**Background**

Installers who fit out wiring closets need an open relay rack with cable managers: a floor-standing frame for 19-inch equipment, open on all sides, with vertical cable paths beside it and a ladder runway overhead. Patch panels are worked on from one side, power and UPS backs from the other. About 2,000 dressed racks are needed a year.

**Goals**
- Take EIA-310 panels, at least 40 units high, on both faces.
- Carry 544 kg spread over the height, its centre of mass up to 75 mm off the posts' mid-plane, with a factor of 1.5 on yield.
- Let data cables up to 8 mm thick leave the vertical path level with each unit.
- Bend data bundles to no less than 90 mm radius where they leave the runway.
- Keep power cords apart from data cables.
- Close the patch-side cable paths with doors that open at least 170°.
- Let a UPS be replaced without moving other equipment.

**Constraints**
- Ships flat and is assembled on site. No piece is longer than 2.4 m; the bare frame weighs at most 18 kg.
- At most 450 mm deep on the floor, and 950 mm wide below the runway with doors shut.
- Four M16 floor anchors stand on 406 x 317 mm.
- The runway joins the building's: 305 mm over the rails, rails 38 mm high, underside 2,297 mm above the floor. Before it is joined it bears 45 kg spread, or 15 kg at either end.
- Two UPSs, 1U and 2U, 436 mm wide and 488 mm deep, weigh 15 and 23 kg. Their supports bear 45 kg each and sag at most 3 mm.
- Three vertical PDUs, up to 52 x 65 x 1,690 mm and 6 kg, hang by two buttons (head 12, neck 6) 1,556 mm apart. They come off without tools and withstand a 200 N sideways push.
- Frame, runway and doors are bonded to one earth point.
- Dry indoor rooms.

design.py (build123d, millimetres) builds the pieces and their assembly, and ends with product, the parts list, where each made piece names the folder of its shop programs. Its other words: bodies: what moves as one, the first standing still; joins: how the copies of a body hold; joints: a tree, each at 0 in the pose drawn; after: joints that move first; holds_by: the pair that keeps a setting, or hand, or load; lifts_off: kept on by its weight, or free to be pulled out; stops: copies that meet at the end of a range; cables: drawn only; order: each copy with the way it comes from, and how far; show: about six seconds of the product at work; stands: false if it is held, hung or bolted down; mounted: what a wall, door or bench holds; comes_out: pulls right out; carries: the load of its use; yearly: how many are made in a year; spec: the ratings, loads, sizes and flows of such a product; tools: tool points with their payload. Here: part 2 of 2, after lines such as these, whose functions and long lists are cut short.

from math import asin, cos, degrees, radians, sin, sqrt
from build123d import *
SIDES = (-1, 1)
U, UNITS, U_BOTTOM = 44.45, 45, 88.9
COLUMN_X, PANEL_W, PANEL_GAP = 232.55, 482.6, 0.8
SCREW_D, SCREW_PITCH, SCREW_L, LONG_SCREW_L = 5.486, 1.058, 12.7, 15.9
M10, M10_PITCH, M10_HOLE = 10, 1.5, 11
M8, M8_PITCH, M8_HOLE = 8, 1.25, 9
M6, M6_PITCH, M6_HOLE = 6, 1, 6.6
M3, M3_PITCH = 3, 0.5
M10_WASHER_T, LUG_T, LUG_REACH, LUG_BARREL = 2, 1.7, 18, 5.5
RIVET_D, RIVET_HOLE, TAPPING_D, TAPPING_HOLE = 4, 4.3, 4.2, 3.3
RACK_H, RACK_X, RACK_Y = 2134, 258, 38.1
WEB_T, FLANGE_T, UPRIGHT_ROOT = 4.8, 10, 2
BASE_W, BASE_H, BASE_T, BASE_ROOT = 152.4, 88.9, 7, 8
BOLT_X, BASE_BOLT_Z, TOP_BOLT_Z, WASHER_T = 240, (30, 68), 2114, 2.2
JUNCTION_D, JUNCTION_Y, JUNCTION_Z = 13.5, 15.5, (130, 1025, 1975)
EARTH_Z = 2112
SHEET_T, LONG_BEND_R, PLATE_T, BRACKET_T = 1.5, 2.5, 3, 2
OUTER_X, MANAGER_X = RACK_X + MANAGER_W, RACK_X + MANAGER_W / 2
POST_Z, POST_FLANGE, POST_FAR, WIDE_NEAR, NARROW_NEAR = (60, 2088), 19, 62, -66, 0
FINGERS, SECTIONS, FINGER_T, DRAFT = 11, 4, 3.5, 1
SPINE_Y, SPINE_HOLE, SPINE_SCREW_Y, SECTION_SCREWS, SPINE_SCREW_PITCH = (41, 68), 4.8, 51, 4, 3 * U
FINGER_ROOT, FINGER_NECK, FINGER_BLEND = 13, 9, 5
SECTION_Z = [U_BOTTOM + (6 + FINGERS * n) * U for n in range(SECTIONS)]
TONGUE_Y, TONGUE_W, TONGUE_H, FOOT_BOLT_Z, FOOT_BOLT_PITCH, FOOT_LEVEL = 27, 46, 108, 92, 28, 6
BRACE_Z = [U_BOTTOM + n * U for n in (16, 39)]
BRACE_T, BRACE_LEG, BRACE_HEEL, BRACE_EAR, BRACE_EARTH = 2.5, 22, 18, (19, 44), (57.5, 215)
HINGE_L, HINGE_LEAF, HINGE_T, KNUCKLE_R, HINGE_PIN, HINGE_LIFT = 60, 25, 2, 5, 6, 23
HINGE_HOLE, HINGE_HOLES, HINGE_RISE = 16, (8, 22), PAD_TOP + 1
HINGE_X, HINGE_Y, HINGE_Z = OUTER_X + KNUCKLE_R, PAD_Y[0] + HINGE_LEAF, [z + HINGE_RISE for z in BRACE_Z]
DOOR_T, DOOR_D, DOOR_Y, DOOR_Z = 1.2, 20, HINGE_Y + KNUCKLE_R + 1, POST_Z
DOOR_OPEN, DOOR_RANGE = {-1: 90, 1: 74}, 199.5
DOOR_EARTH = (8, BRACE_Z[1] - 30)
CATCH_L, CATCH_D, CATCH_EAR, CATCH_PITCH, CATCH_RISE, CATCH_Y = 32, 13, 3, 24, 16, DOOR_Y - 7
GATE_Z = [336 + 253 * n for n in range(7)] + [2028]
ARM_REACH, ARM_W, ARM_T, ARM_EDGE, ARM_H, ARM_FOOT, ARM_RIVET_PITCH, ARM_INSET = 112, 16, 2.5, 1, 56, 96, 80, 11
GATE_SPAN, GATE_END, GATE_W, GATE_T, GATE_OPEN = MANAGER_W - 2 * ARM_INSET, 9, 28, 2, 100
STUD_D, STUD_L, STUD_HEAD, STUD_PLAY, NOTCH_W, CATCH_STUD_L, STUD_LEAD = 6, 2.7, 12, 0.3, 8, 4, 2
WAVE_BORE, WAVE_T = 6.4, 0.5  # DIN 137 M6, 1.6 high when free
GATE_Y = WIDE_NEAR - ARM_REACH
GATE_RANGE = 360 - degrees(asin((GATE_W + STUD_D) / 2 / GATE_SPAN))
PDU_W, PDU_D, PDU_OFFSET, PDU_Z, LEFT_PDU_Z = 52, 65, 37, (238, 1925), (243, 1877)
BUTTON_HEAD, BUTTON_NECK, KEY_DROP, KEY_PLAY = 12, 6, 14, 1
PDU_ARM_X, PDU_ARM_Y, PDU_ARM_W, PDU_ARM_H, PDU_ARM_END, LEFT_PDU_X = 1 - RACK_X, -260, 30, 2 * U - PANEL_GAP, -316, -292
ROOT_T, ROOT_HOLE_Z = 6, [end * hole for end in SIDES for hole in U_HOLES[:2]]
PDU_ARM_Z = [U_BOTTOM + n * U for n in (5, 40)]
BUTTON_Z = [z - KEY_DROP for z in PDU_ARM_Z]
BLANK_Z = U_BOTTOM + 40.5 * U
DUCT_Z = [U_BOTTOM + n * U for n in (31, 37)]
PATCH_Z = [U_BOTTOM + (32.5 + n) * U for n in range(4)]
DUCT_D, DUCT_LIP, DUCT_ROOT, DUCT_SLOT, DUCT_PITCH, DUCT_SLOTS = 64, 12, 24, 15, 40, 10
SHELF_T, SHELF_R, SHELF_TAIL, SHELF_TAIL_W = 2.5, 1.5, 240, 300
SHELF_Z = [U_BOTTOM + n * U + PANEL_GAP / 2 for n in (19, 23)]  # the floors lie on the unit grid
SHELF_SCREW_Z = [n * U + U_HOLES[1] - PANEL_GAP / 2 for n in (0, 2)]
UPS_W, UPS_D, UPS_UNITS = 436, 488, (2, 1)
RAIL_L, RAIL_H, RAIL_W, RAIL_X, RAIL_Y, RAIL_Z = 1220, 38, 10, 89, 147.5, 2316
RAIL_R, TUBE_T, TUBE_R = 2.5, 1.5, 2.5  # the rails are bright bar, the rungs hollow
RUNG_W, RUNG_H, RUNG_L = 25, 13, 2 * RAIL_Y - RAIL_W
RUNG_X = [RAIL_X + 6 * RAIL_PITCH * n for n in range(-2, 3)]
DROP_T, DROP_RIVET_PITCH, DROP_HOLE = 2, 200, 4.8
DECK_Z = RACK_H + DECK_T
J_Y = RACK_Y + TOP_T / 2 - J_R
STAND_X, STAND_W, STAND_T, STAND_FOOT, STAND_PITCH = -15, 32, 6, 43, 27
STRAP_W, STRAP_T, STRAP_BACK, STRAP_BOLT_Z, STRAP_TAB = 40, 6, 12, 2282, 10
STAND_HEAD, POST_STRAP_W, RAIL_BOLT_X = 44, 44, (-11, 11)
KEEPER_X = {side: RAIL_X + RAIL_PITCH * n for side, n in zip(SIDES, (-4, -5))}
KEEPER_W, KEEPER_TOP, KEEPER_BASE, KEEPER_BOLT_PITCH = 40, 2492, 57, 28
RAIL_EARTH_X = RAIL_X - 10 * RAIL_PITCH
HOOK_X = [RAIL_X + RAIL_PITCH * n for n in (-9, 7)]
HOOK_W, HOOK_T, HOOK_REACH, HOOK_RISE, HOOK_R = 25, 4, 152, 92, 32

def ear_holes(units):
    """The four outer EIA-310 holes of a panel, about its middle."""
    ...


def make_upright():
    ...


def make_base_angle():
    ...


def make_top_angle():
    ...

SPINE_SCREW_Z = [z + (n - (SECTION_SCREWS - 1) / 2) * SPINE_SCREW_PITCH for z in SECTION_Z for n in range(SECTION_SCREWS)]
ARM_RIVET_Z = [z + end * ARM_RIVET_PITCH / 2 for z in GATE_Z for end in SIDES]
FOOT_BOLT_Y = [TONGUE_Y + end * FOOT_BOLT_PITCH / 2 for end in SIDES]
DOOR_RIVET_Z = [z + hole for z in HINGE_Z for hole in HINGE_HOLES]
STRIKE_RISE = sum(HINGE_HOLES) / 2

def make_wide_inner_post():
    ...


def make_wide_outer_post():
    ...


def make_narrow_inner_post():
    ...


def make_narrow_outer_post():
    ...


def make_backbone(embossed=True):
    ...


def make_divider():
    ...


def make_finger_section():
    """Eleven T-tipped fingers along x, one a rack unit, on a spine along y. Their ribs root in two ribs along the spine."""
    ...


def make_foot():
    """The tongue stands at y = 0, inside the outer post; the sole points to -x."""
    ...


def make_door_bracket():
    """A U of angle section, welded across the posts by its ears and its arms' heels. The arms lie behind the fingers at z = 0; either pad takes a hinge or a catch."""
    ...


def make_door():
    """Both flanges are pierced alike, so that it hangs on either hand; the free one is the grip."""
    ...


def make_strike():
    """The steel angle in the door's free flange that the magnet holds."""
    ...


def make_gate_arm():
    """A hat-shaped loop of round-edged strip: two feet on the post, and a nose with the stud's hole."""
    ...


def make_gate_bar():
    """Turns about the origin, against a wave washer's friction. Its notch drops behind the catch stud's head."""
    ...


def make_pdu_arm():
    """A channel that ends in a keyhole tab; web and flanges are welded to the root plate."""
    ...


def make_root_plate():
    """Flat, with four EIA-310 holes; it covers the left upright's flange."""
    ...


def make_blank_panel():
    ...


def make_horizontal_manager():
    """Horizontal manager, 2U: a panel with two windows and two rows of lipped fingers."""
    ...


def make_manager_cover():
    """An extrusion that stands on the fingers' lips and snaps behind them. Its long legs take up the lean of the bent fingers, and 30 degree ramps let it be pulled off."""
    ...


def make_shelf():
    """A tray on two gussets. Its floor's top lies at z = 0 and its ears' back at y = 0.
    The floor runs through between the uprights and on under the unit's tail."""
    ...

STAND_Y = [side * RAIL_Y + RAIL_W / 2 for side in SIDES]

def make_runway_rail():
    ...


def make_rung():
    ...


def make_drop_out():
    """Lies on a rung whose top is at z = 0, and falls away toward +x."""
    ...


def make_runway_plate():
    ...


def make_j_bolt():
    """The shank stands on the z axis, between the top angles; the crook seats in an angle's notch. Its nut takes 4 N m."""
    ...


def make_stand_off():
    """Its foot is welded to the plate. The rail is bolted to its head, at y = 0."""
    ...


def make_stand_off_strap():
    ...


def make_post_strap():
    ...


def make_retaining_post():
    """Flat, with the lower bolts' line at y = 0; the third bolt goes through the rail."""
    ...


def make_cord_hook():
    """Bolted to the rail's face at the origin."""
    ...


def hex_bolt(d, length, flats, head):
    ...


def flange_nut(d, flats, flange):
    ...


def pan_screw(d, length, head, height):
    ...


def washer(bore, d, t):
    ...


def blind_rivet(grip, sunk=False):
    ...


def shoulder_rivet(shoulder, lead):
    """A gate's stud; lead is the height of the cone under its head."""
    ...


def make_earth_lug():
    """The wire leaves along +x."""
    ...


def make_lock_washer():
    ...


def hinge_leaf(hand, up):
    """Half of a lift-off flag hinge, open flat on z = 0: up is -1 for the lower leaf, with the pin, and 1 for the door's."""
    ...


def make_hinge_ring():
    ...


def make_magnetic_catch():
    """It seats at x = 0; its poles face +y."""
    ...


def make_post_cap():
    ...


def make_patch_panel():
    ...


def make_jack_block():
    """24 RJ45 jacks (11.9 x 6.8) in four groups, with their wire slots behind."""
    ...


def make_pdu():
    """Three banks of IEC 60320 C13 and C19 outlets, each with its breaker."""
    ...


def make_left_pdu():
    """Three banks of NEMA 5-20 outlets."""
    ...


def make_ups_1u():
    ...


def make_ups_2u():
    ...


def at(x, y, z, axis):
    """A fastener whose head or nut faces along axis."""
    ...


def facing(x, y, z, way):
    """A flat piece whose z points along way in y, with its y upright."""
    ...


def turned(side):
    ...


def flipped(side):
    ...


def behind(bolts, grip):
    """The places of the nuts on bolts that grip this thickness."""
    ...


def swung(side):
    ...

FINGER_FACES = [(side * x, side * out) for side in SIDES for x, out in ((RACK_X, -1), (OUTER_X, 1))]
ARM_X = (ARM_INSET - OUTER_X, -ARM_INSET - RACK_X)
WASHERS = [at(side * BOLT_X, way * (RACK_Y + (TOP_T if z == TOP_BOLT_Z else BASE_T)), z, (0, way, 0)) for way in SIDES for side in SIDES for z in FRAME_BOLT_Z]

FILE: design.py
FRAME_BOLTS = [place * Pos(0, 0, WASHER_T) for place in WASHERS if place.position.Z < BASE_H]
TOP_BOLTS = [place * Pos(0, 0, WASHER_T) for place in WASHERS if place.position.Z > BASE_H]
JUNCTION_WASHERS = [at(side * (RACK_X + SHEET_T * (1 + (z == JUNCTION_Z[1]))), JUNCTION_Y, z, (side, 0, 0)) for side in SIDES for z in JUNCTION_Z]

JUNCTION_BOLTS = [place * Pos(0, 0, M10_WASHER_T) for place in JUNCTION_WASHERS]
JUNCTION_NUTS = [at(side * (RACK_X - WEB_T), JUNCTION_Y, z, (-side, 0, 0)) for side in SIDES for z in JUNCTION_Z]
FINGER_SECTIONS = [Location(Plane((x, 0, z), x_dir=(0, 1, 0), z_dir=(out, 0, 0))) for x, out in FINGER_FACES for z in SECTION_Z]
SPINE_SCREWS = [at(x + out * FINGER_T, SPINE_SCREW_Y, z, (out, 0, 0)) for x, out in FINGER_FACES for z in SPINE_SCREW_Z]
CATCH_SCREWS = [at(side * (RACK_X + BRACE_T + CATCH_EAR), CATCH_Y, z + CATCH_RISE + end * CATCH_PITCH / 2, (side, 0, 0)) for side in SIDES for z in BRACE_Z for end in SIDES]
HINGE_RIVETS = [at(side * (OUTER_X + HINGE_T), HINGE_Y - HINGE_HOLE, z - hole, (side, 0, 0)) for side in SIDES for z in HINGE_Z for hole in HINGE_HOLES]
DOOR_RIVETS = [swung(side) * at(side * (OUTER_X + HINGE_T), HINGE_Y + HINGE_HOLE, z, (side, 0, 0)) for side in SIDES for z in DOOR_RIVET_Z]
STRIKE_RIVETS = [swung(side) * at(side * RACK_X, HINGE_Y + HINGE_HOLE, z, (-side, 0, 0)) for side in SIDES for z in DOOR_RIVET_Z]
FOOT_BOLTS = [at(side * OUTER_X, y, FOOT_BOLT_Z, (side, 0, 0)) for side in SIDES for y in FOOT_BOLT_Y]
GATE_STUDS, CATCH_STUDS = ([facing(x, GATE_Y, z, -1) for z in GATE_Z] for x in ARM_X)
ARM_RIVETS = [at(x, WIDE_NEAR - ARM_T, z, (0, -1, 0)) for x in ARM_X for z in ARM_RIVET_Z]
RAIL_BOLTS = [at(STAND_X + x, y + STAND_T, RAIL_Z, (0, 1, 0)) for y in STAND_Y for x in RAIL_BOLT_X]
STRAP_BOLTS = [at(STAND_X, y - STRAP_T, STRAP_BOLT_Z, (0, -1, 0)) for y in STAND_Y]
KEEPERS = [facing(KEEPER_X[side], side * (RAIL_Y + RAIL_W / 2), STRAP_BOLT_Z, side) for side in SIDES]
KEEPER_BOLTS = [place * Pos(end * KEEPER_BOLT_PITCH / 2, 0, PLATE_T) for place in KEEPERS for end in SIDES]
KEEPER_RAIL_BOLTS = [place * Pos(0, RAIL_Z - STRAP_BOLT_Z, PLATE_T) for place in KEEPERS]
HOOK_BOLTS = [at(x, -RAIL_Y - RAIL_W / 2 - HOOK_T, RAIL_Z, (0, -1, 0)) for x in HOOK_X]
DROP_OUTS = [Pos(x, 0, RAIL_Z + RUNG_H / 2) * turned(side) for x, side in zip(RUNG_X[1:], SIDES)]
DROP_RIVETS = [place * Pos(0, end * DROP_RIVET_PITCH / 2, DROP_T) for place in DROP_OUTS for end in SIDES]
PANEL_SCREWS = [
    *[at(x, RACK_Y + BRACKET_T, BLANK_Z + dz, (0, 1, 0)) for x, dz in ear_holes(1)],
    *[at(x, RACK_Y + t, z + dz, (0, 1, 0)) for zs, units, t in ((DUCT_Z, 2, BRACKET_T), (PATCH_Z, 1, SHEET_T)) for z in zs for x, dz in ear_holes(units)],
    *[at(side * COLUMN_X, -RACK_Y - SHELF_T, z + dz, (0, -1, 0)) for z in SHELF_Z for side in SIDES for dz in SHELF_SCREW_Z]]
ARM_SCREWS = [at(-COLUMN_X, -RACK_Y - ROOT_T, z + dz, (0, -1, 0)) for z in PDU_ARM_Z for dz in ROOT_HOLE_Z]
UPS_SCREWS = [at(x, RACK_Y + BRACKET_T, z + (units * U - PANEL_GAP) / 2 + dz, (0, 1, 0)) for z, units in zip(SHELF_Z, UPS_UNITS) for x, dz in ear_holes(units)]

# Earth points, on masked seats, in the pairs that a jumper links: the bolt, what it grips, and the lug's turn
EARTHS = [
    (at(WEB_T - RACK_X, 0, EARTH_Z, (1, 0, 0)), WEB_T, 0), (at(RAIL_EARTH_X, RAIL_Y + RAIL_W / 2, RAIL_Z, (0, 1, 0)), RAIL_W, 180),
    *[point for side in SIDES for point in (
        (at(side * (MANAGER_X + BRACE_EARTH[0]), BRACE_EARTH[1], BRACE_Z[1] - FINGER_ROOT / 2 + BRACE_T, (0, 0, 1)), BRACE_T, -90),
        (swung(side) * at(side * OUTER_X, DOOR_Y + DOOR_EARTH[0], DOOR_EARTH[1], (side, 0, 0)), DOOR_T, 180))]]
EARTH_BOLTS = [bolt for bolt, _, _ in EARTHS]
LUGS = [behind([bolt], grip)[0] * Rot(0, 0, turn) for bolt, grip, turn in EARTHS]

BOLTED = {
    "M6 bolt": FOOT_BOLTS + KEEPER_BOLTS,
    "Long M6 bolt": HOOK_BOLTS + EARTH_BOLTS[:2] + KEEPER_RAIL_BOLTS,
    "M6 nut": [*behind(FOOT_BOLTS, SHEET_T + PLATE_T), *behind(KEEPER_BOLTS, PLATE_T + STRAP_T), *behind(HOOK_BOLTS, HOOK_T + RAIL_W)],
    "M8 bolt": STRAP_BOLTS,
    "M8 nut": [*behind(STRAP_BOLTS, STRAP_T + STAND_T), *[Pos(0, side * J_Y, DECK_Z) for side in SIDES]],
    "Earth bolt": EARTH_BOLTS[2:],
    "Earth lug": LUGS,
    "Earth nut": [*[lug * Pos(0, 0, LUG_T) for lug in LUGS], LUGS[0] * Pos(0, 0, LUG_T + M6)],  # the last takes the lug of the site's earth wire
}


def placed(piece, places):
    return [place * piece for place in places]


if __name__ == "__main__":
    rack_screw, m6_nut = pan_screw(SCREW_D, SCREW_L, 10.8, 3.8), flange_nut(M6, 10, 14.2)
    hinges = {side: [Location(Plane((side * OUTER_X, HINGE_Y, z), x_dir=(0, side, 0), z_dir=(side, 0, 0))) for z in HINGE_Z] for side in SIDES}
    assembly = Compound(children=[
        *placed(make_upright(), [turned(side) * Pos(RACK_X, 0) for side in SIDES]),  # Upright
        *placed(make_base_angle(), [turned(way) * Pos(0, RACK_Y) for way in SIDES]),  # Base angle
        *placed(make_top_angle(), [turned(way) * Pos(0, RACK_Y, RACK_H) * Rot(0, 180, 0) for way in SIDES]),  # Top angle
        *placed(make_lock_washer(), WASHERS),  # Lock washer
        *placed(hex_bolt(M10, 20, 16, 6.4), FRAME_BOLTS),  # Frame bolt
        *placed(hex_bolt(M10, 16, 16, 6.4), TOP_BOLTS),  # Top bolt
        Pos(-RACK_X, 0) * make_wide_inner_post(),  # Wide inner post-1
        Pos(-OUTER_X, 0) * make_wide_outer_post(),  # Wide outer post-1
        Pos(-MANAGER_X, NARROW_NEAR + SHEET_T) * make_divider(),  # Divider-1
        Pos(RACK_X, 0) * make_narrow_inner_post(),  # Narrow inner post-1
        Pos(OUTER_X, 0) * make_narrow_outer_post(),  # Narrow outer post-1
        Pos(MANAGER_X, NARROW_NEAR + SHEET_T) * make_backbone(),  # Backbone-1
        *placed(make_door_bracket(), [Pos(side * MANAGER_X, 0, z) for side in SIDES for z in BRACE_Z]),  # Door bracket
        *placed(washer(10.5, 20, M10_WASHER_T), JUNCTION_WASHERS),  # Junction washer
        *placed(hex_bolt(M10, 25, 16, 6.4), JUNCTION_BOLTS),  # Junction bolt
        *placed(flange_nut(M10, 15, 21.8), JUNCTION_NUTS),  # Junction nut
        *placed(make_finger_section(), FINGER_SECTIONS),  # Finger section
        *placed(pan_screw(TAPPING_D, 9.5, 8, 3.1), SPINE_SCREWS),  # Spine screw
        *placed(make_foot(), [Pos(side * (OUTER_X - SHEET_T), TONGUE_Y) * turned(side) for side in SIDES]),  # Foot
        *placed(make_door(), [swung(side) * Pos(side * MANAGER_X, DOOR_Y) for side in SIDES]),  # Door
        *placed(hinge_leaf(-1, -1), hinges[-1]),  # Left pin leaf
        *placed(make_hinge_ring(), hinges[-1]),  # Left hinge ring
        *placed(hinge_leaf(-1, 1), [swung(-1) * place for place in hinges[-1]]),  # Left door leaf
        *placed(hinge_leaf(1, -1), hinges[1]),  # Right pin leaf
        *placed(make_hinge_ring(), hinges[1]),  # Right hinge ring
        *placed(hinge_leaf(1, 1), [swung(1) * place for place in hinges[1]]),  # Right door leaf
        *placed(blind_rivet(HINGE_T + BRACE_T, sunk=True), HINGE_RIVETS),  # Hinge rivet
        *placed(blind_rivet(HINGE_T + DOOR_T, sunk=True), DOOR_RIVETS),  # Door rivet
        *placed(make_magnetic_catch(), [Pos(side * (RACK_X + BRACE_T), CATCH_Y, z + CATCH_RISE) * flipped(side) for side in SIDES for z in BRACE_Z]),  # Magnetic catch

        *placed(pan_screw(M3, 6, 5.6, 2.4), CATCH_SCREWS),  # Catch screw
        *placed(make_strike(), [swung(side) * Pos(side * (RACK_X + DOOR_T), DOOR_Y, z + STRIKE_RISE) * flipped(side) for side in SIDES for z in HINGE_Z]),  # Strike
        *placed(blind_rivet(DOOR_T + SHEET_T), STRIKE_RIVETS),  # Strike rivet
        *placed(make_gate_arm(), [facing(x, WIDE_NEAR, z, -1) for x in ARM_X for z in GATE_Z]),  # Gate arm
        *placed(blind_rivet(ARM_T + SHEET_T), ARM_RIVETS),  # Arm rivet
        *placed(make_gate_bar(), GATE_STUDS),  # Gate bar
        *placed(washer(WAVE_BORE, STUD_HEAD, WAVE_T), [place * Pos(0, 0, GATE_T) for place in GATE_STUDS]),  # Gate spring
        *placed(shoulder_rivet(STUD_L, 0), GATE_STUDS),  # Gate stud
        *placed(shoulder_rivet(CATCH_STUD_L, STUD_LEAD), CATCH_STUDS),  # Catch stud
        Pos(0, 0, RACK_H) * make_runway_plate(),  # Runway plate-1
        *placed(make_j_bolt(), [Pos(0, side * J_Y) * turned(side) for side in SIDES]),  # J-bolt
        *placed(make_stand_off(), [Pos(STAND_X, y, DECK_Z) for y in STAND_Y]),  # Stand-off
        *placed(make_stand_off_strap(), [Pos(STAND_X, y, RAIL_Z) for y in STAND_Y]),  # Stand-off strap
        *placed(make_runway_rail(), [Pos(RAIL_X, side * RAIL_Y, RAIL_Z) for side in SIDES]),  # Runway rail
        *placed(make_rung(), [Pos(x, 0, RAIL_Z) for x in RUNG_X]),  # Rung
        *placed(make_drop_out(), DROP_OUTS),  # Drop-out
        *placed(blind_rivet(DROP_T + TUBE_T), DROP_RIVETS),  # Drop-out rivet
        *placed(make_retaining_post(), KEEPERS),  # Retaining post
        *placed(make_post_strap(), [Pos(KEEPER_X[side], side * (RAIL_Y + RAIL_W / 2), RAIL_Z) * turned(side) for side in SIDES]),  # Post strap
        *placed(make_post_cap(), [place * Pos(0, KEEPER_TOP - STRAP_BOLT_Z) for place in KEEPERS]),  # Post cap
        *placed(make_cord_hook(), [Pos(x, -RAIL_Y - RAIL_W / 2, RAIL_Z) for x in HOOK_X]),  # Cord hook
        *placed(hex_bolt(M6, 16, 10, 4), BOLTED["M6 bolt"]),  # M6 bolt
        *placed(hex_bolt(M6, 25, 10, 4), BOLTED["Long M6 bolt"]),  # Long M6 bolt
        *placed(m6_nut, BOLTED["M6 nut"]),  # M6 nut
        *placed(hex_bolt(M8, 25, 13, 5.3), BOLTED["M8 bolt"]),  # M8 bolt
        *placed(flange_nut(M8, 13, 17.9), BOLTED["M8 nut"]),  # M8 nut
        *placed(hex_bolt(M8, 30, 13, 5.3), RAIL_BOLTS),  # Rail bolt
        *placed(hex_bolt(M6, 12, 10, 4), BOLTED["Earth bolt"]),  # Earth bolt
        *placed(make_earth_lug(), LUGS),  # Earth lug
        *placed(m6_nut, BOLTED["Earth nut"]),  # Earth nut
        facing(0, RACK_Y, BLANK_Z, 1) * make_blank_panel(),  # Blank panel-1
        *placed(make_horizontal_manager(), [facing(0, RACK_Y, z, 1) for z in DUCT_Z]),  # Horizontal manager
        *placed(make_manager_cover(), [facing(0, RACK_Y + DUCT_D, z, 1) for z in DUCT_Z]),  # Manager cover
        *placed(make_patch_panel(), [facing(0, RACK_Y, z, 1) for z in PATCH_Z]),  # Patch panel
        *placed(make_jack_block(), [facing(0, RACK_Y, z, 1) for z in PATCH_Z]),  # Jack block
        *placed(make_shelf(), [Pos(0, -RACK_Y, z) for z in SHELF_Z]),  # Shelf
        *placed(make_pdu_arm(), [Pos(0, 0, z) for z in PDU_ARM_Z]),  # PDU arm
        *placed(make_root_plate(), [facing(0, -RACK_Y, z, -1) for z in PDU_ARM_Z]),  # Root plate
        *placed(pan_screw(SCREW_D, LONG_SCREW_L, 10.8, 3.8), ARM_SCREWS),  # Arm screw
        *placed(rack_screw, PANEL_SCREWS),  # Panel screw
        Pos(0, RACK_Y, SHELF_Z[0]) * make_ups_2u(),  # UPS 2U-1
        Pos(0, RACK_Y, SHELF_Z[1]) * make_ups_1u(),  # UPS 1U-1
        *placed(rack_screw, UPS_SCREWS),  # UPS screw
        *placed(make_pdu(), [Pos(MANAGER_X + side * PDU_OFFSET, NARROW_NEAR) for side in SIDES]),  # PDU
        Pos(LEFT_PDU_X, PDU_ARM_Y) * make_left_pdu(),  # Left PDU-1
    ])


# ---- Product

STEEL, PLATE, BLACK = "steel DC01", "mild steel S235", "#2e2d30 paint"
X, Y, Z = Vector(1, 0, 0), Vector(0, 1, 0), Vector(0, 0, 1)


def made(material, finish, *names):
    return {name: {"folder": name.lower().replace(" ", "_").replace("-", "_"), "material": material, "finish": finish} for name in names}


def bought(what, material, finish, *names, **more):
    return {name: {"bought": what, "material": material, "finish": finish, **more} for name in names}


def hinge(door, hand):
    """A hinge's hand is seen from the patch side."""
    what = f"lift-off flag hinge 60 x 50 x 2, {hand}, screwed, 18 kg a pair"
    return bought(what, "stainless steel 304", "blackened steel", f"{door} pin leaf", f"{door} door leaf") | bought(what, "brass", "brass", f"{door} hinge ring")


def thread(male, d, pitch, length):
    return [{"male": male, "d": d, "pitch": pitch, "from": [0, 0, 0], "to": [0, 0, -length if male else length]}]


def copies(name, first, last=None):
    return [f"{name}-{n}" for n in range(first, (last or first) + 1)]


def share(name, count, side):
    """The copies on one side, of count a side."""
    first = 1 + count * (side > 0)
    return copies(name, first, first + count - 1)


def put(names, way, travel=60):
    return {"put": names, "from": way, "travel": travel}


def along_axes(name, places, only=None, travel=25):
    """One step for each way that these copies come from, each along its own z."""
    ways = {}
    for n, place in enumerate(places, 1):
        if only is None or f"{name}-{n}" in only:
            ways.setdefault(tuple(round(v, 4) for v in place.z_axis.direction), []).append(f"{name}-{n}")
    return [put(names, way, travel) for way, names in ways.items()]


def fit(name, first, last=None):
    return along_axes(name, BOLTED[name], copies(name, first, last), 30)


NAME = {-1: "left", 1: "right"}
WELDED = {-1: ("Divider-1", "Wide inner post-1", "Wide outer post-1"), 1: ("Backbone-1", "Narrow inner post-1", "Narrow outer post-1")}


def gate_steps(n):
    """A gate is riveted together on the bench."""
    parts = (f"Gate bar-{n}", f"Gate spring-{n}", f"Gate stud-{n}")
    steps = [{"put": [f"Gate arm-{n}"]}, *[put([part], -Y, 20) for part in parts], put([f"Gate arm-{n + len(GATE_Z)}"], Y, 20), put([f"Catch stud-{n}"], -Y, 20)]
    return {"group": f"gate unit {n}", "steps": steps}


def earth_steps(n):
    return [*fit("Earth lug", n), *fit("Earth nut", n)]


def manager_steps(side):
    back, inner, outer = WELDED[side]
    door, hand = lambda way: swung(side).x_axis.direction * way, NAME[side].title()
    steps = [{"put": [back]}, put([inner], -side * X), put([outer], side * X), put(share("Door bracket", 2, side), Y), *fit("Earth bolt", 2 + side), *earth_steps(4 + side),
             *along_axes("Finger section", FINGER_SECTIONS, share("Finger section", 8, side)),
             *along_axes("Spine screw", SPINE_SCREWS, share("Spine screw", 2 * len(SPINE_SCREW_Z), side)),
             put(share("Foot", 1, side), -Z, 120), *fit("M6 bolt", 2 + side, 3 + side), *fit("M6 nut", 2 + side, 3 + side),
             put(share("Magnetic catch", 2, side), Y, 30), *along_axes("Catch screw", CATCH_SCREWS, share("Catch screw", 4, side)),
             put([copy for part in ("pin leaf", "hinge ring", "door leaf") for copy in copies(f"{hand} {part}", 1, 2)], side * X),
             *along_axes("Hinge rivet", HINGE_RIVETS, share("Hinge rivet", 4, side)),
             put(share("Door", 1, side), door(-side), 20), *along_axes("Door rivet", DOOR_RIVETS, share("Door rivet", 4, side)),
             put(share("Strike", 2, side), door(side), 30), *along_axes("Strike rivet", STRIKE_RIVETS, share("Strike rivet", 4, side)),
             *fit("Earth bolt", 3 + side), *earth_steps(5 + side)]
    if side < 0:
        units = [gate_steps(n) for n in range(1, len(GATE_Z) + 1)]
        steps += [*units, put(["@" + unit["group"] for unit in units], -Y), *along_axes("Arm rivet", ARM_RIVETS)]
    return [{"group": NAME[side] + " manager", "steps": steps}, put([f"@{NAME[side]} manager"], side * X, 200)]


GATES = [f"gate {n}" for n in range(1, len(GATE_Z) + 1)]
UPS = [("UPS 2U", 1, 2, 3, 4), ("UPS 1U", 5, 6, 7, 8)]
UNSCREW = 360 * 11
PDUS = [("inner PDU", "PDU-1", "Backbone-1", MANAGER_X - PDU_OFFSET, NARROW_NEAR), ("outer PDU", "PDU-2", "Backbone-1", MANAGER_X + PDU_OFFSET, NARROW_NEAR),
        ("left PDU", "Left PDU-1", "PDU arm-2", LEFT_PDU_X, PDU_ARM_Y)]


def cable(d, finish, points, start="frame", shift=(0, 0, 0)):
    """A cable that leaves the body start and runs smoothly through the points."""
    points = [Vector(p) + shift for p in points]
    ways = [(b - a).normalized() for a, b in zip(points[:1] + points, points[1:] + points[-1:])]
    return {"d": d, "finish": finish, "through": [[start if n == 0 else "frame", p, way] for n, (p, way) in enumerate(zip(points, ways))]}


def jumper(n, between, start="frame"):
    """An earth wire of 6 mm2 from lug n, through the points between, to the lug before it."""
    ends = [[(LUGS[k] * Pos(LUG_REACH + out, 0, LUG_BARREL / 2)).position for out in (0, 16)] for k in (n - 1, n - 2)]
    return cable(4.5, "#3f8f3a plastic", [*ends[0], *between, *ends[1][::-1]], start)


def tie(centre, radius, lean, d, finish):
    """A tie round a bundle that leans so many degrees toward +x."""
    return cable(d, finish, [(Pos(centre) * Rot(0, lean, turn) * Pos(radius, 0)).position for turn in range(0, 361, 60)])


def cord_top(x, y, span):
    return [(x, y - PDU_D / 2, span[1] + 12), (x, y - PDU_D / 2, span[1] + 90)]


OVER_THE_HOOKS = [(425, -165, 2240), (425, -215, 2320), (350, -240, 2354), (150, -240, 2345), (-50, -240, 2346), (-230, -235, 2354), (-315, -220, 2330),
                  (-350, -185, 2240), (-355, -125, 2050), (-350, -115, 1500), (-350, -115, 400)]
WHITE_BUNDLE = [(-60, 70, 1715), (-150, 70, 1745), (-255, 92, 1752), (-315, 112, 1830), (-312, 40, 2080), (-280, 10, 2230), (-245, 10, 2305), (-160, 10, 2338),
                (90, -30, 2338), (175, -30, 2308), (230, -15, 2215), (290, 15, 2105), (328, 60, 1960), (322, 112, 1820), (255, 92, 1752), (150, 70, 1745), (60, 70, 1715)]
BLUE_BUNDLE = [(-345, 20, 1400), (-345, 20, 1700), (-335, 20, 2000), (-300, 20, 2130), (-280, 50, 2230), (-245, 50, 2305), (-160, 50, 2338), (100, 15, 2340),
               (190, 15, 2310), (250, 25, 2220), (320, 55, 2070), (355, 112, 1830), (375, 100, 1680), (350, 95, 1550), (255, 85, 1488), (120, 70, 1465), (-120, 70, 1465), (-255, 85, 1488), (-320, 60, 1420)]
STRANDS = [(0, 0, 0), (9, 4, 6), (-2, 12, -2), (7, -8, 5)]
UPS_BACK = RACK_Y - UPS_D - 3

product = {
    "name": "Two-post relay rack with cable managers",
    "yearly": 2000,
    "pieces": {
        **made("aluminium 6061-T6", BLACK, "Upright", "Base angle", "Top angle", "Stand-off strap", "Post strap"),
        **made(STEEL, BLACK, "Wide inner post", "Wide outer post", "Divider", "Narrow inner post", "Narrow outer post", "Backbone",
               "Drop-out", "Horizontal manager", "Shelf", "Gate arm", "Strike"),
        **made(PLATE, BLACK, "Foot", "Door bracket", "PDU arm", "Root plate", "Runway plate", "Stand-off", "Runway rail", "Rung", "Retaining post"),
        **made(PLATE, "white paint", "Cord hook"),
        **made("bolt steel 23MnB4", "blackened steel", "J-bolt"),
        **made(STEEL, "zinc steel", "Gate bar"),
        **made("aluminium 5052-H32", BLACK, "Door"),
        **made("aluminium 5052-H32", "aluminium", "Blank panel"),
        **made("PC-ABS V0", "#2b2b2d plastic", "Finger section"),
        **made("PVC", "#2b2b2d plastic", "Manager cover"),
        **bought("ISO4017 M10x20", "steel", "blackened steel", "Frame bolt"),
        **bought("ISO4017 M10x16", "steel", "blackened steel", "Top bolt"),
        **bought("ISO4017 M10x25", "steel", "blackened steel", "Junction bolt"),
        **bought("ISO7089 M10", "steel", "blackened steel", "Junction washer"),
        **bought("spring lock washer M10, DIN 127 B, 10.2 x 18.1 x 2.2", "spring steel", "blackened steel", "Lock washer"),
        **bought("serrated flange nut M10, class 8, DIN 6923", "steel", "blackened steel", "Junction nut", threads=thread(False, M10, M10_PITCH, M10)),
        **bought("ISO4017 M8x25", "steel", "blackened steel", "M8 bolt"),
        **bought("ISO4017 M8x30", "steel", "blackened steel", "Rail bolt"),
        **bought("serrated flange nut M8, class 8, DIN 6923", "steel", "blackened steel", "M8 nut", threads=thread(False, M8, M8_PITCH, M8)),
        **bought("ISO4017 M6x16", "steel", "blackened steel", "M6 bolt"),
        **bought("ISO4017 M6x25", "steel", "blackened steel", "Long M6 bolt"),
        **bought("ISO4017 M6x12", "steel", "zinc steel", "Earth bolt"),
        **bought("serrated flange nut M6, class 8, DIN 6923", "steel", "blackened steel", "M6 nut", "Earth nut", threads=thread(False, M6, M6_PITCH, M6)),
        **bought("bare ring terminal 6 mm2, M6", "copper, tinned", "tin", "Earth lug", grams=2.1),
        **bought("bonding rack screw #12-24 x 1/2, serrated pan head", "steel", "blackened steel", "Panel screw", "UPS screw", threads=thread(True, SCREW_D, SCREW_PITCH, SCREW_L)),
        **bought("bonding rack screw #12-24 x 5/8, serrated pan head", "steel", "blackened steel", "Arm screw", threads=thread(True, SCREW_D, SCREW_PITCH, LONG_SCREW_L)),
        **bought("TAPPING 4.2x9.5", "steel", "blackened steel", "Spine screw"),  # form F, with a blunt end
        **bought("ISO7045 M3x6", "steel", "blackened steel", "Catch screw"),
        **bought("steel blind rivet 4 x 8, dome, black zinc, grip 2.5 to 4.5", "steel", "blackened steel", "Arm rivet", "Drop-out rivet", "Strike rivet", set=True),
        **bought("steel blind rivet 4 x 8, countersunk, black zinc, grip 2.5 to 4.5", "steel", "blackened steel", "Hinge rivet", "Door rivet", set=True),
        **bought("semi-tubular shoulder rivet 4 x 5, shoulder 6 x 2.7", "steel", "zinc steel", "Gate stud", set=True),
        **bought("semi-tubular shoulder rivet 4 x 5, shoulder 6 x 4, cone under the head", "steel", "zinc steel", "Catch stud", set=True),
        **bought("DIN137 M6", "spring steel", "zinc steel", "Gate spring"),
        **hinge("Left", "right"),
        **hinge("Right", "left"),
        **bought("magnetic catch 32 x 13, 3 kg", "ABS", "black plastic", "Magnetic catch", grams=8),  # it holds half of that on the coated strike
        **bought("vinyl end cap for flat bar 40 x 3", "TPE", "black rubber", "Post cap"),
        **bought("patch panel 1U, 24 ports RJ45", "steel", "#4a484c paint", "Patch panel", grams=350, prop=True),
        **bought("patch panel 1U, 24 ports RJ45", "PC", "white plastic", "Jack block", grams=250, prop=True),
        **bought("rack UPS 1U, 1000 VA", "steel", "zinc steel", "UPS 1U", grams=15000, prop=True),
        **bought("rack UPS 2U, 1500 VA", "steel", "#3a383c paint", "UPS 2U", grams=23000, prop=True),
        **bought("vertical PDU, three-phase 24 A, 30 C13 and 6 C19", "aluminium", "#4a484c paint", "PDU", grams=6000, prop=True),
        **bought("vertical PDU, three-phase 16 A, 24 NEMA 5-20R", "aluminium", "#5a585c paint", "Left PDU", grams=5500, prop=True),
    },
    "bodies": {
        "frame": ["Upright-1"],
        **{f"{NAME[side]} door": [*[copy for name, count in (("Door", 1), ("Strike", 2), ("Door rivet", 4), ("Strike rivet", 4)) for copy in share(name, count, side)],
                                  *copies(f"{NAME[side].title()} door leaf", 1, 2), f"Earth bolt-{3 + side}", f"Earth lug-{5 + side}", f"Earth nut-{5 + side}"] for side in SIDES},
        **{gate: [f"Gate bar-{n}"] for n, gate in enumerate(GATES, 1)},
        **{unit: [f"{unit}-1"] for unit, *_ in UPS},
        **{f"screw {n}": [f"UPS screw-{n}"] for n in range(1, len(UPS_SCREWS) + 1)},
        **{unit: [copy] for unit, copy, *_ in PDUS},
    },
    "joins": [
        *[[back, post, "weld"] for back, *posts in WELDED.values() for post in posts],  # spot welds through the lapped flanges
        *[[bracket, post, "weld"] for side in SIDES for bracket in share("Door bracket", 2, side) for post in WELDED[side][1:]],  # MIG stitches along the ears, and a bead from inside that joins each heel to its ear and post
        *[[rung, rail, "weld"] for rung in copies("Rung", 1, 5) for rail in copies("Runway rail", 1, 2)],  # MIG fillets
        *[[f"Stand-off-{n}", "Runway plate-1", "weld"] for n in (1, 2)],  # MIG fillets round the foot
        *[[f"PDU arm-{n}", f"Root plate-{n}", "weld"] for n in (1, 2)],  # MIG fillets inside the channel
        *[[rivet, f"{NAME[side].title()} door leaf-{1 + n // 2}", "stake"] for side in SIDES for n, rivet in enumerate(share("Door rivet", 4, side))],
        *[[f"Post cap-{n}", f"Retaining post-{n}", "press"] for n in (1, 2)],
        *[[f"Manager cover-{n}", f"Horizontal manager-{n}", "snap"] for n in (1, 2)],
    ],

    "joints": [
        *[{"name": f"{NAME[side]} door", "type": "hinge", "on": "frame", "moves": f"{NAME[side]} door", "at": [side * HINGE_X, HINGE_Y, HINGE_Z[0]], "axis": -side * Z,
           "range": [-DOOR_OPEN[side], DOOR_RANGE - DOOR_OPEN[side]], "holds_by": "hand"} for side in SIDES],  # shut, a door is kept by its two magnets
        *[{"name": gate, "type": "hinge", "on": "frame", "moves": gate, "at": [ARM_X[0], GATE_Y, z], "axis": -Y, "range": [0, GATE_RANGE],
           "holds_by": [f"Gate spring-{n}", f"Gate bar-{n}"]} for n, (gate, z) in enumerate(zip(GATES, GATE_Z), 1)],
        *[{"name": unit, "type": "slide", "on": "frame", "moves": unit, "at": [0, RACK_Y, z], "axis": Y, "range": [0, UPS_D + 2 * RACK_Y], "comes_out": True,
           "after": {f"screw {n}": UNSCREW for n in screws}} for (unit, *screws), z in zip(UPS, SHELF_Z)],
        *[{"name": f"screw {n}", "type": "screw", "on": "frame", "moves": f"screw {n}", "at": UPS_SCREWS[n - 1].position, "axis": Y, "pitch": SCREW_PITCH,
           "range": [0, UNSCREW], "comes_out": True} for unit, *screws in UPS for n in screws],
        *[{"name": unit, "type": "slide", "on": "frame", "moves": unit, "at": [x, y, BUTTON_Z[1]], "axis": Z, "range": [0, KEY_DROP], "lifts_off": True}
          for unit, _, _, x, y in PDUS],  # once lifted, a PDU is drawn off toward -y
    ],
    "stops": [
        *[{"joint": f"{NAME[side]} door", "at": -DOOR_OPEN[side], "between": [f"Strike-{n}", f"Magnetic catch-{n}"]} for side, n in zip(SIDES, (1, 3))],
        *[{"joint": f"{NAME[side]} door", "at": DOOR_RANGE - DOOR_OPEN[side], "between": [f"Door-{n}", f"{NAME[side].title()} pin leaf-1"]} for n, side in enumerate(SIDES, 1)],
        *[{"joint": gate, "at": end, "between": [f"Gate bar-{n}", f"Catch stud-{n}"]} for n, gate in enumerate(GATES, 1) for end in (0, GATE_RANGE)],
        *[{"joint": unit, "at": 0, "between": [f"{unit}-1", "Upright-1"]} for unit, *_ in UPS],
        *[{"joint": unit, "at": 0, "between": [copy, host]} for unit, copy, host, *_ in PDUS],
    ],
    "cables": [
        cable(16, "black rubber", cord_top(MANAGER_X - PDU_OFFSET, NARROW_NEAR, PDU_Z) + [(350, -90, 2125)] + OVER_THE_HOOKS, "inner PDU"),
        cable(16, "black rubber", cord_top(MANAGER_X + PDU_OFFSET, NARROW_NEAR, PDU_Z) + [(392, -90, 2125)] + [(x + 12, y - 14, z + 10) for x, y, z in OVER_THE_HOOKS], "outer PDU"),
        cable(13, "black rubber", cord_top(LEFT_PDU_X, PDU_ARM_Y, LEFT_PDU_Z) + [(-255, -245, 2075), (-205, -210, 2220), (-215, -200, 2315), (-275, -190, 2346), (-325, -170, 2290),
                                                                               (-315, -110, 2050), (-312, -105, 1500), (-312, -105, 400)], "left PDU"),
        cable(8, "black rubber", [(-186, UPS_BACK, SHELF_Z[1] + U / 2), (-184, -485, 1128), (-184, -490, 1098), (-205, -450, 1072), (-245, -350, 1065), (-250, -265, 1075), (-285, -225, 1115),
                                  (-335, -260, 1185), (-325, -345, 1270), (-298, -395, 1350), (-292, -377, 1402), (LEFT_PDU_X, PDU_ARM_Y - PDU_D, 1408)], "UPS 1U"),
        cable(8, "black rubber", [(38, UPS_BACK, SHELF_Z[0] + U / 2), (30, -495, 956), (-15, -520, 962), (-110, -495, 985), (-205, -470, 1025), (-248, -380, 1035), (-262, -230, 1000),
                                  (-295, -140, 900), (-295, -130, 400)], "UPS 2U"),
        *[cable(11, finish, points, shift=strand) for finish, points in (("white plastic", WHITE_BUNDLE), ("#2a72c0 plastic", BLUE_BUNDLE)) for strand in STRANDS],
        tie((244, 6, 2219), 40, -26, 12, "black rubber"), tie((-290, 30, 2171), 24, 14, 12, "black rubber"),
        tie((311, -48, 2036), 12, 14, 7, "white plastic"), tie((369, -34, 2008), 12, 0, 7, "white plastic"),
        jumper(2, [(-312, 110, 2235), (-280, 45, 2180)]),
        *[jumper(5 + side, [(side * 402, 274, BRACE_Z[1] - 100), (side * 386, 268, BRACE_Z[1] - 50)], f"{NAME[side]} door") for side in SIDES],
    ],
    "order": [
        {"put": ["Base angle-1"]}, put(copies("Upright", 1, 2), Y), put(["Base angle-2"], Y), put(["Top angle-1"], -Y), put(["Top angle-2"], Y),
        *along_axes("Lock washer", WASHERS), *along_axes("Frame bolt", FRAME_BOLTS), *along_axes("Top bolt", TOP_BOLTS),
        *fit("Long M6 bolt", 3), *earth_steps(1), *fit("Earth nut", 7),
        *manager_steps(-1), *manager_steps(1),
        *along_axes("Junction washer", JUNCTION_WASHERS), *along_axes("Junction bolt", JUNCTION_BOLTS, travel=30), *along_axes("Junction nut", JUNCTION_NUTS),
        {"group": "runway stand", "steps": [{"put": ["Runway plate-1"]}, put(copies("Stand-off", 1, 2), Z)]}, put(["@runway stand"], Z),
        put(copies("J-bolt", 1, 2), -Z, 120), *fit("M8 nut", 3, 4),
        {"group": "runway", "steps": [{"put": ["Runway rail-1"]}, put(copies("Rung", 1, 5), Y), put(["Runway rail-2"], Y)]}, put(["@runway"], Z),
        put(copies("Stand-off strap", 1, 2), -Y, 30), *fit("M8 bolt", 1, 2), *fit("M8 nut", 1, 2), *along_axes("Rail bolt", RAIL_BOLTS, travel=35),
        *fit("Long M6 bolt", 4), *earth_steps(2),
        *along_axes("Retaining post", KEEPERS), put(["Post strap-1"], Y, 30), put(["Post strap-2"], -Y, 30), *fit("M6 bolt", 5, 8), *fit("M6 nut", 5, 8), *fit("Long M6 bolt", 5, 6),
        put(copies("Post cap", 1, 2), Z), put(copies("Cord hook", 1, 2), -Y), *fit("Long M6 bolt", 1, 2), *fit("M6 nut", 9, 10),
        put(copies("Drop-out", 1, 2), Z, 150), *along_axes("Drop-out rivet", DROP_RIVETS),
        put(["Blank panel-1", *copies("Horizontal manager", 1, 2)], Y), *[put([f"Patch panel-{n}", f"Jack block-{n}"], Y, 120) for n in range(1, 5)],
        put(copies("Shelf", 1, 2), -Y, 100), *along_axes("Panel screw", PANEL_SCREWS),
        *[{"group": f"arm {n}", "steps": [{"put": [f"Root plate-{n}"]}, put([f"PDU arm-{n}"], -Y)]} for n in (1, 2)], put(["@arm 1", "@arm 2"], -Y), *along_axes("Arm screw", ARM_SCREWS),
        put(copies("Manager cover", 1, 2), Y),
        put(["UPS 2U-1", "UPS 1U-1"], Y, UPS_D + 50), *along_axes("UPS screw", UPS_SCREWS),
        {"put": ["PDU-1", "PDU-2", "Left PDU-1"], "path": [[0, 0, KEY_DROP], [0, -80, 0]]},
    ],
    "show": [
        {"move": {gate: GATE_OPEN for gate in GATES}, "seconds": 1.5},
        {"move": {gate: 0 for gate in GATES}, "seconds": 1.5},
        {"move": {f"{NAME[side]} door": -DOOR_OPEN[side] for side in SIDES}, "seconds": 1.5},
        {"move": {f"{NAME[side]} door": 0 for side in SIDES}, "seconds": 1.5},
    ],
    "carries": [{"on": copies("Upright", 1, 2), "newtons": 5340}, {"on": ["Shelf-1"], "newtons": 450}, {"on": copies("Rung", 1, 5), "newtons": 450}],
    "spec": {
        "rated_kg": 544,
        "mates": [["Upright-1", "rack 19 posts"], ["Blank panel-1", "rack 19 1U"], ["Horizontal manager-1", "rack 19 2U"]],
        "swap": {"pull": Y, "grip": "UPS 1U-1", "tools": True, "undo": copies("UPS screw", 5, 8)},  # the rack stays; a unit is unplugged, drawn by its handles until its sides clear the fingers, and lifted out
        "loads": [{"on": "Rung-5", "newtons": 200, "way": -Z}, {"on": "PDU arm-2", "newtons": 250, "way": X, "at": [LEFT_PDU_X, PDU_ARM_Y, PDU_ARM_Z[1]]},
                  {"on": "Door bracket-3", "newtons": 100, "way": X, "at": [OUTER_X, HINGE_Y - HINGE_HOLE, BRACE_Z[0] + CATCH_RISE]}],
    },
    "stands": False,
    "mounted": ["Base angle-1", "Base angle-2"],  # it must be anchored; the site's four floor anchors are left out
}
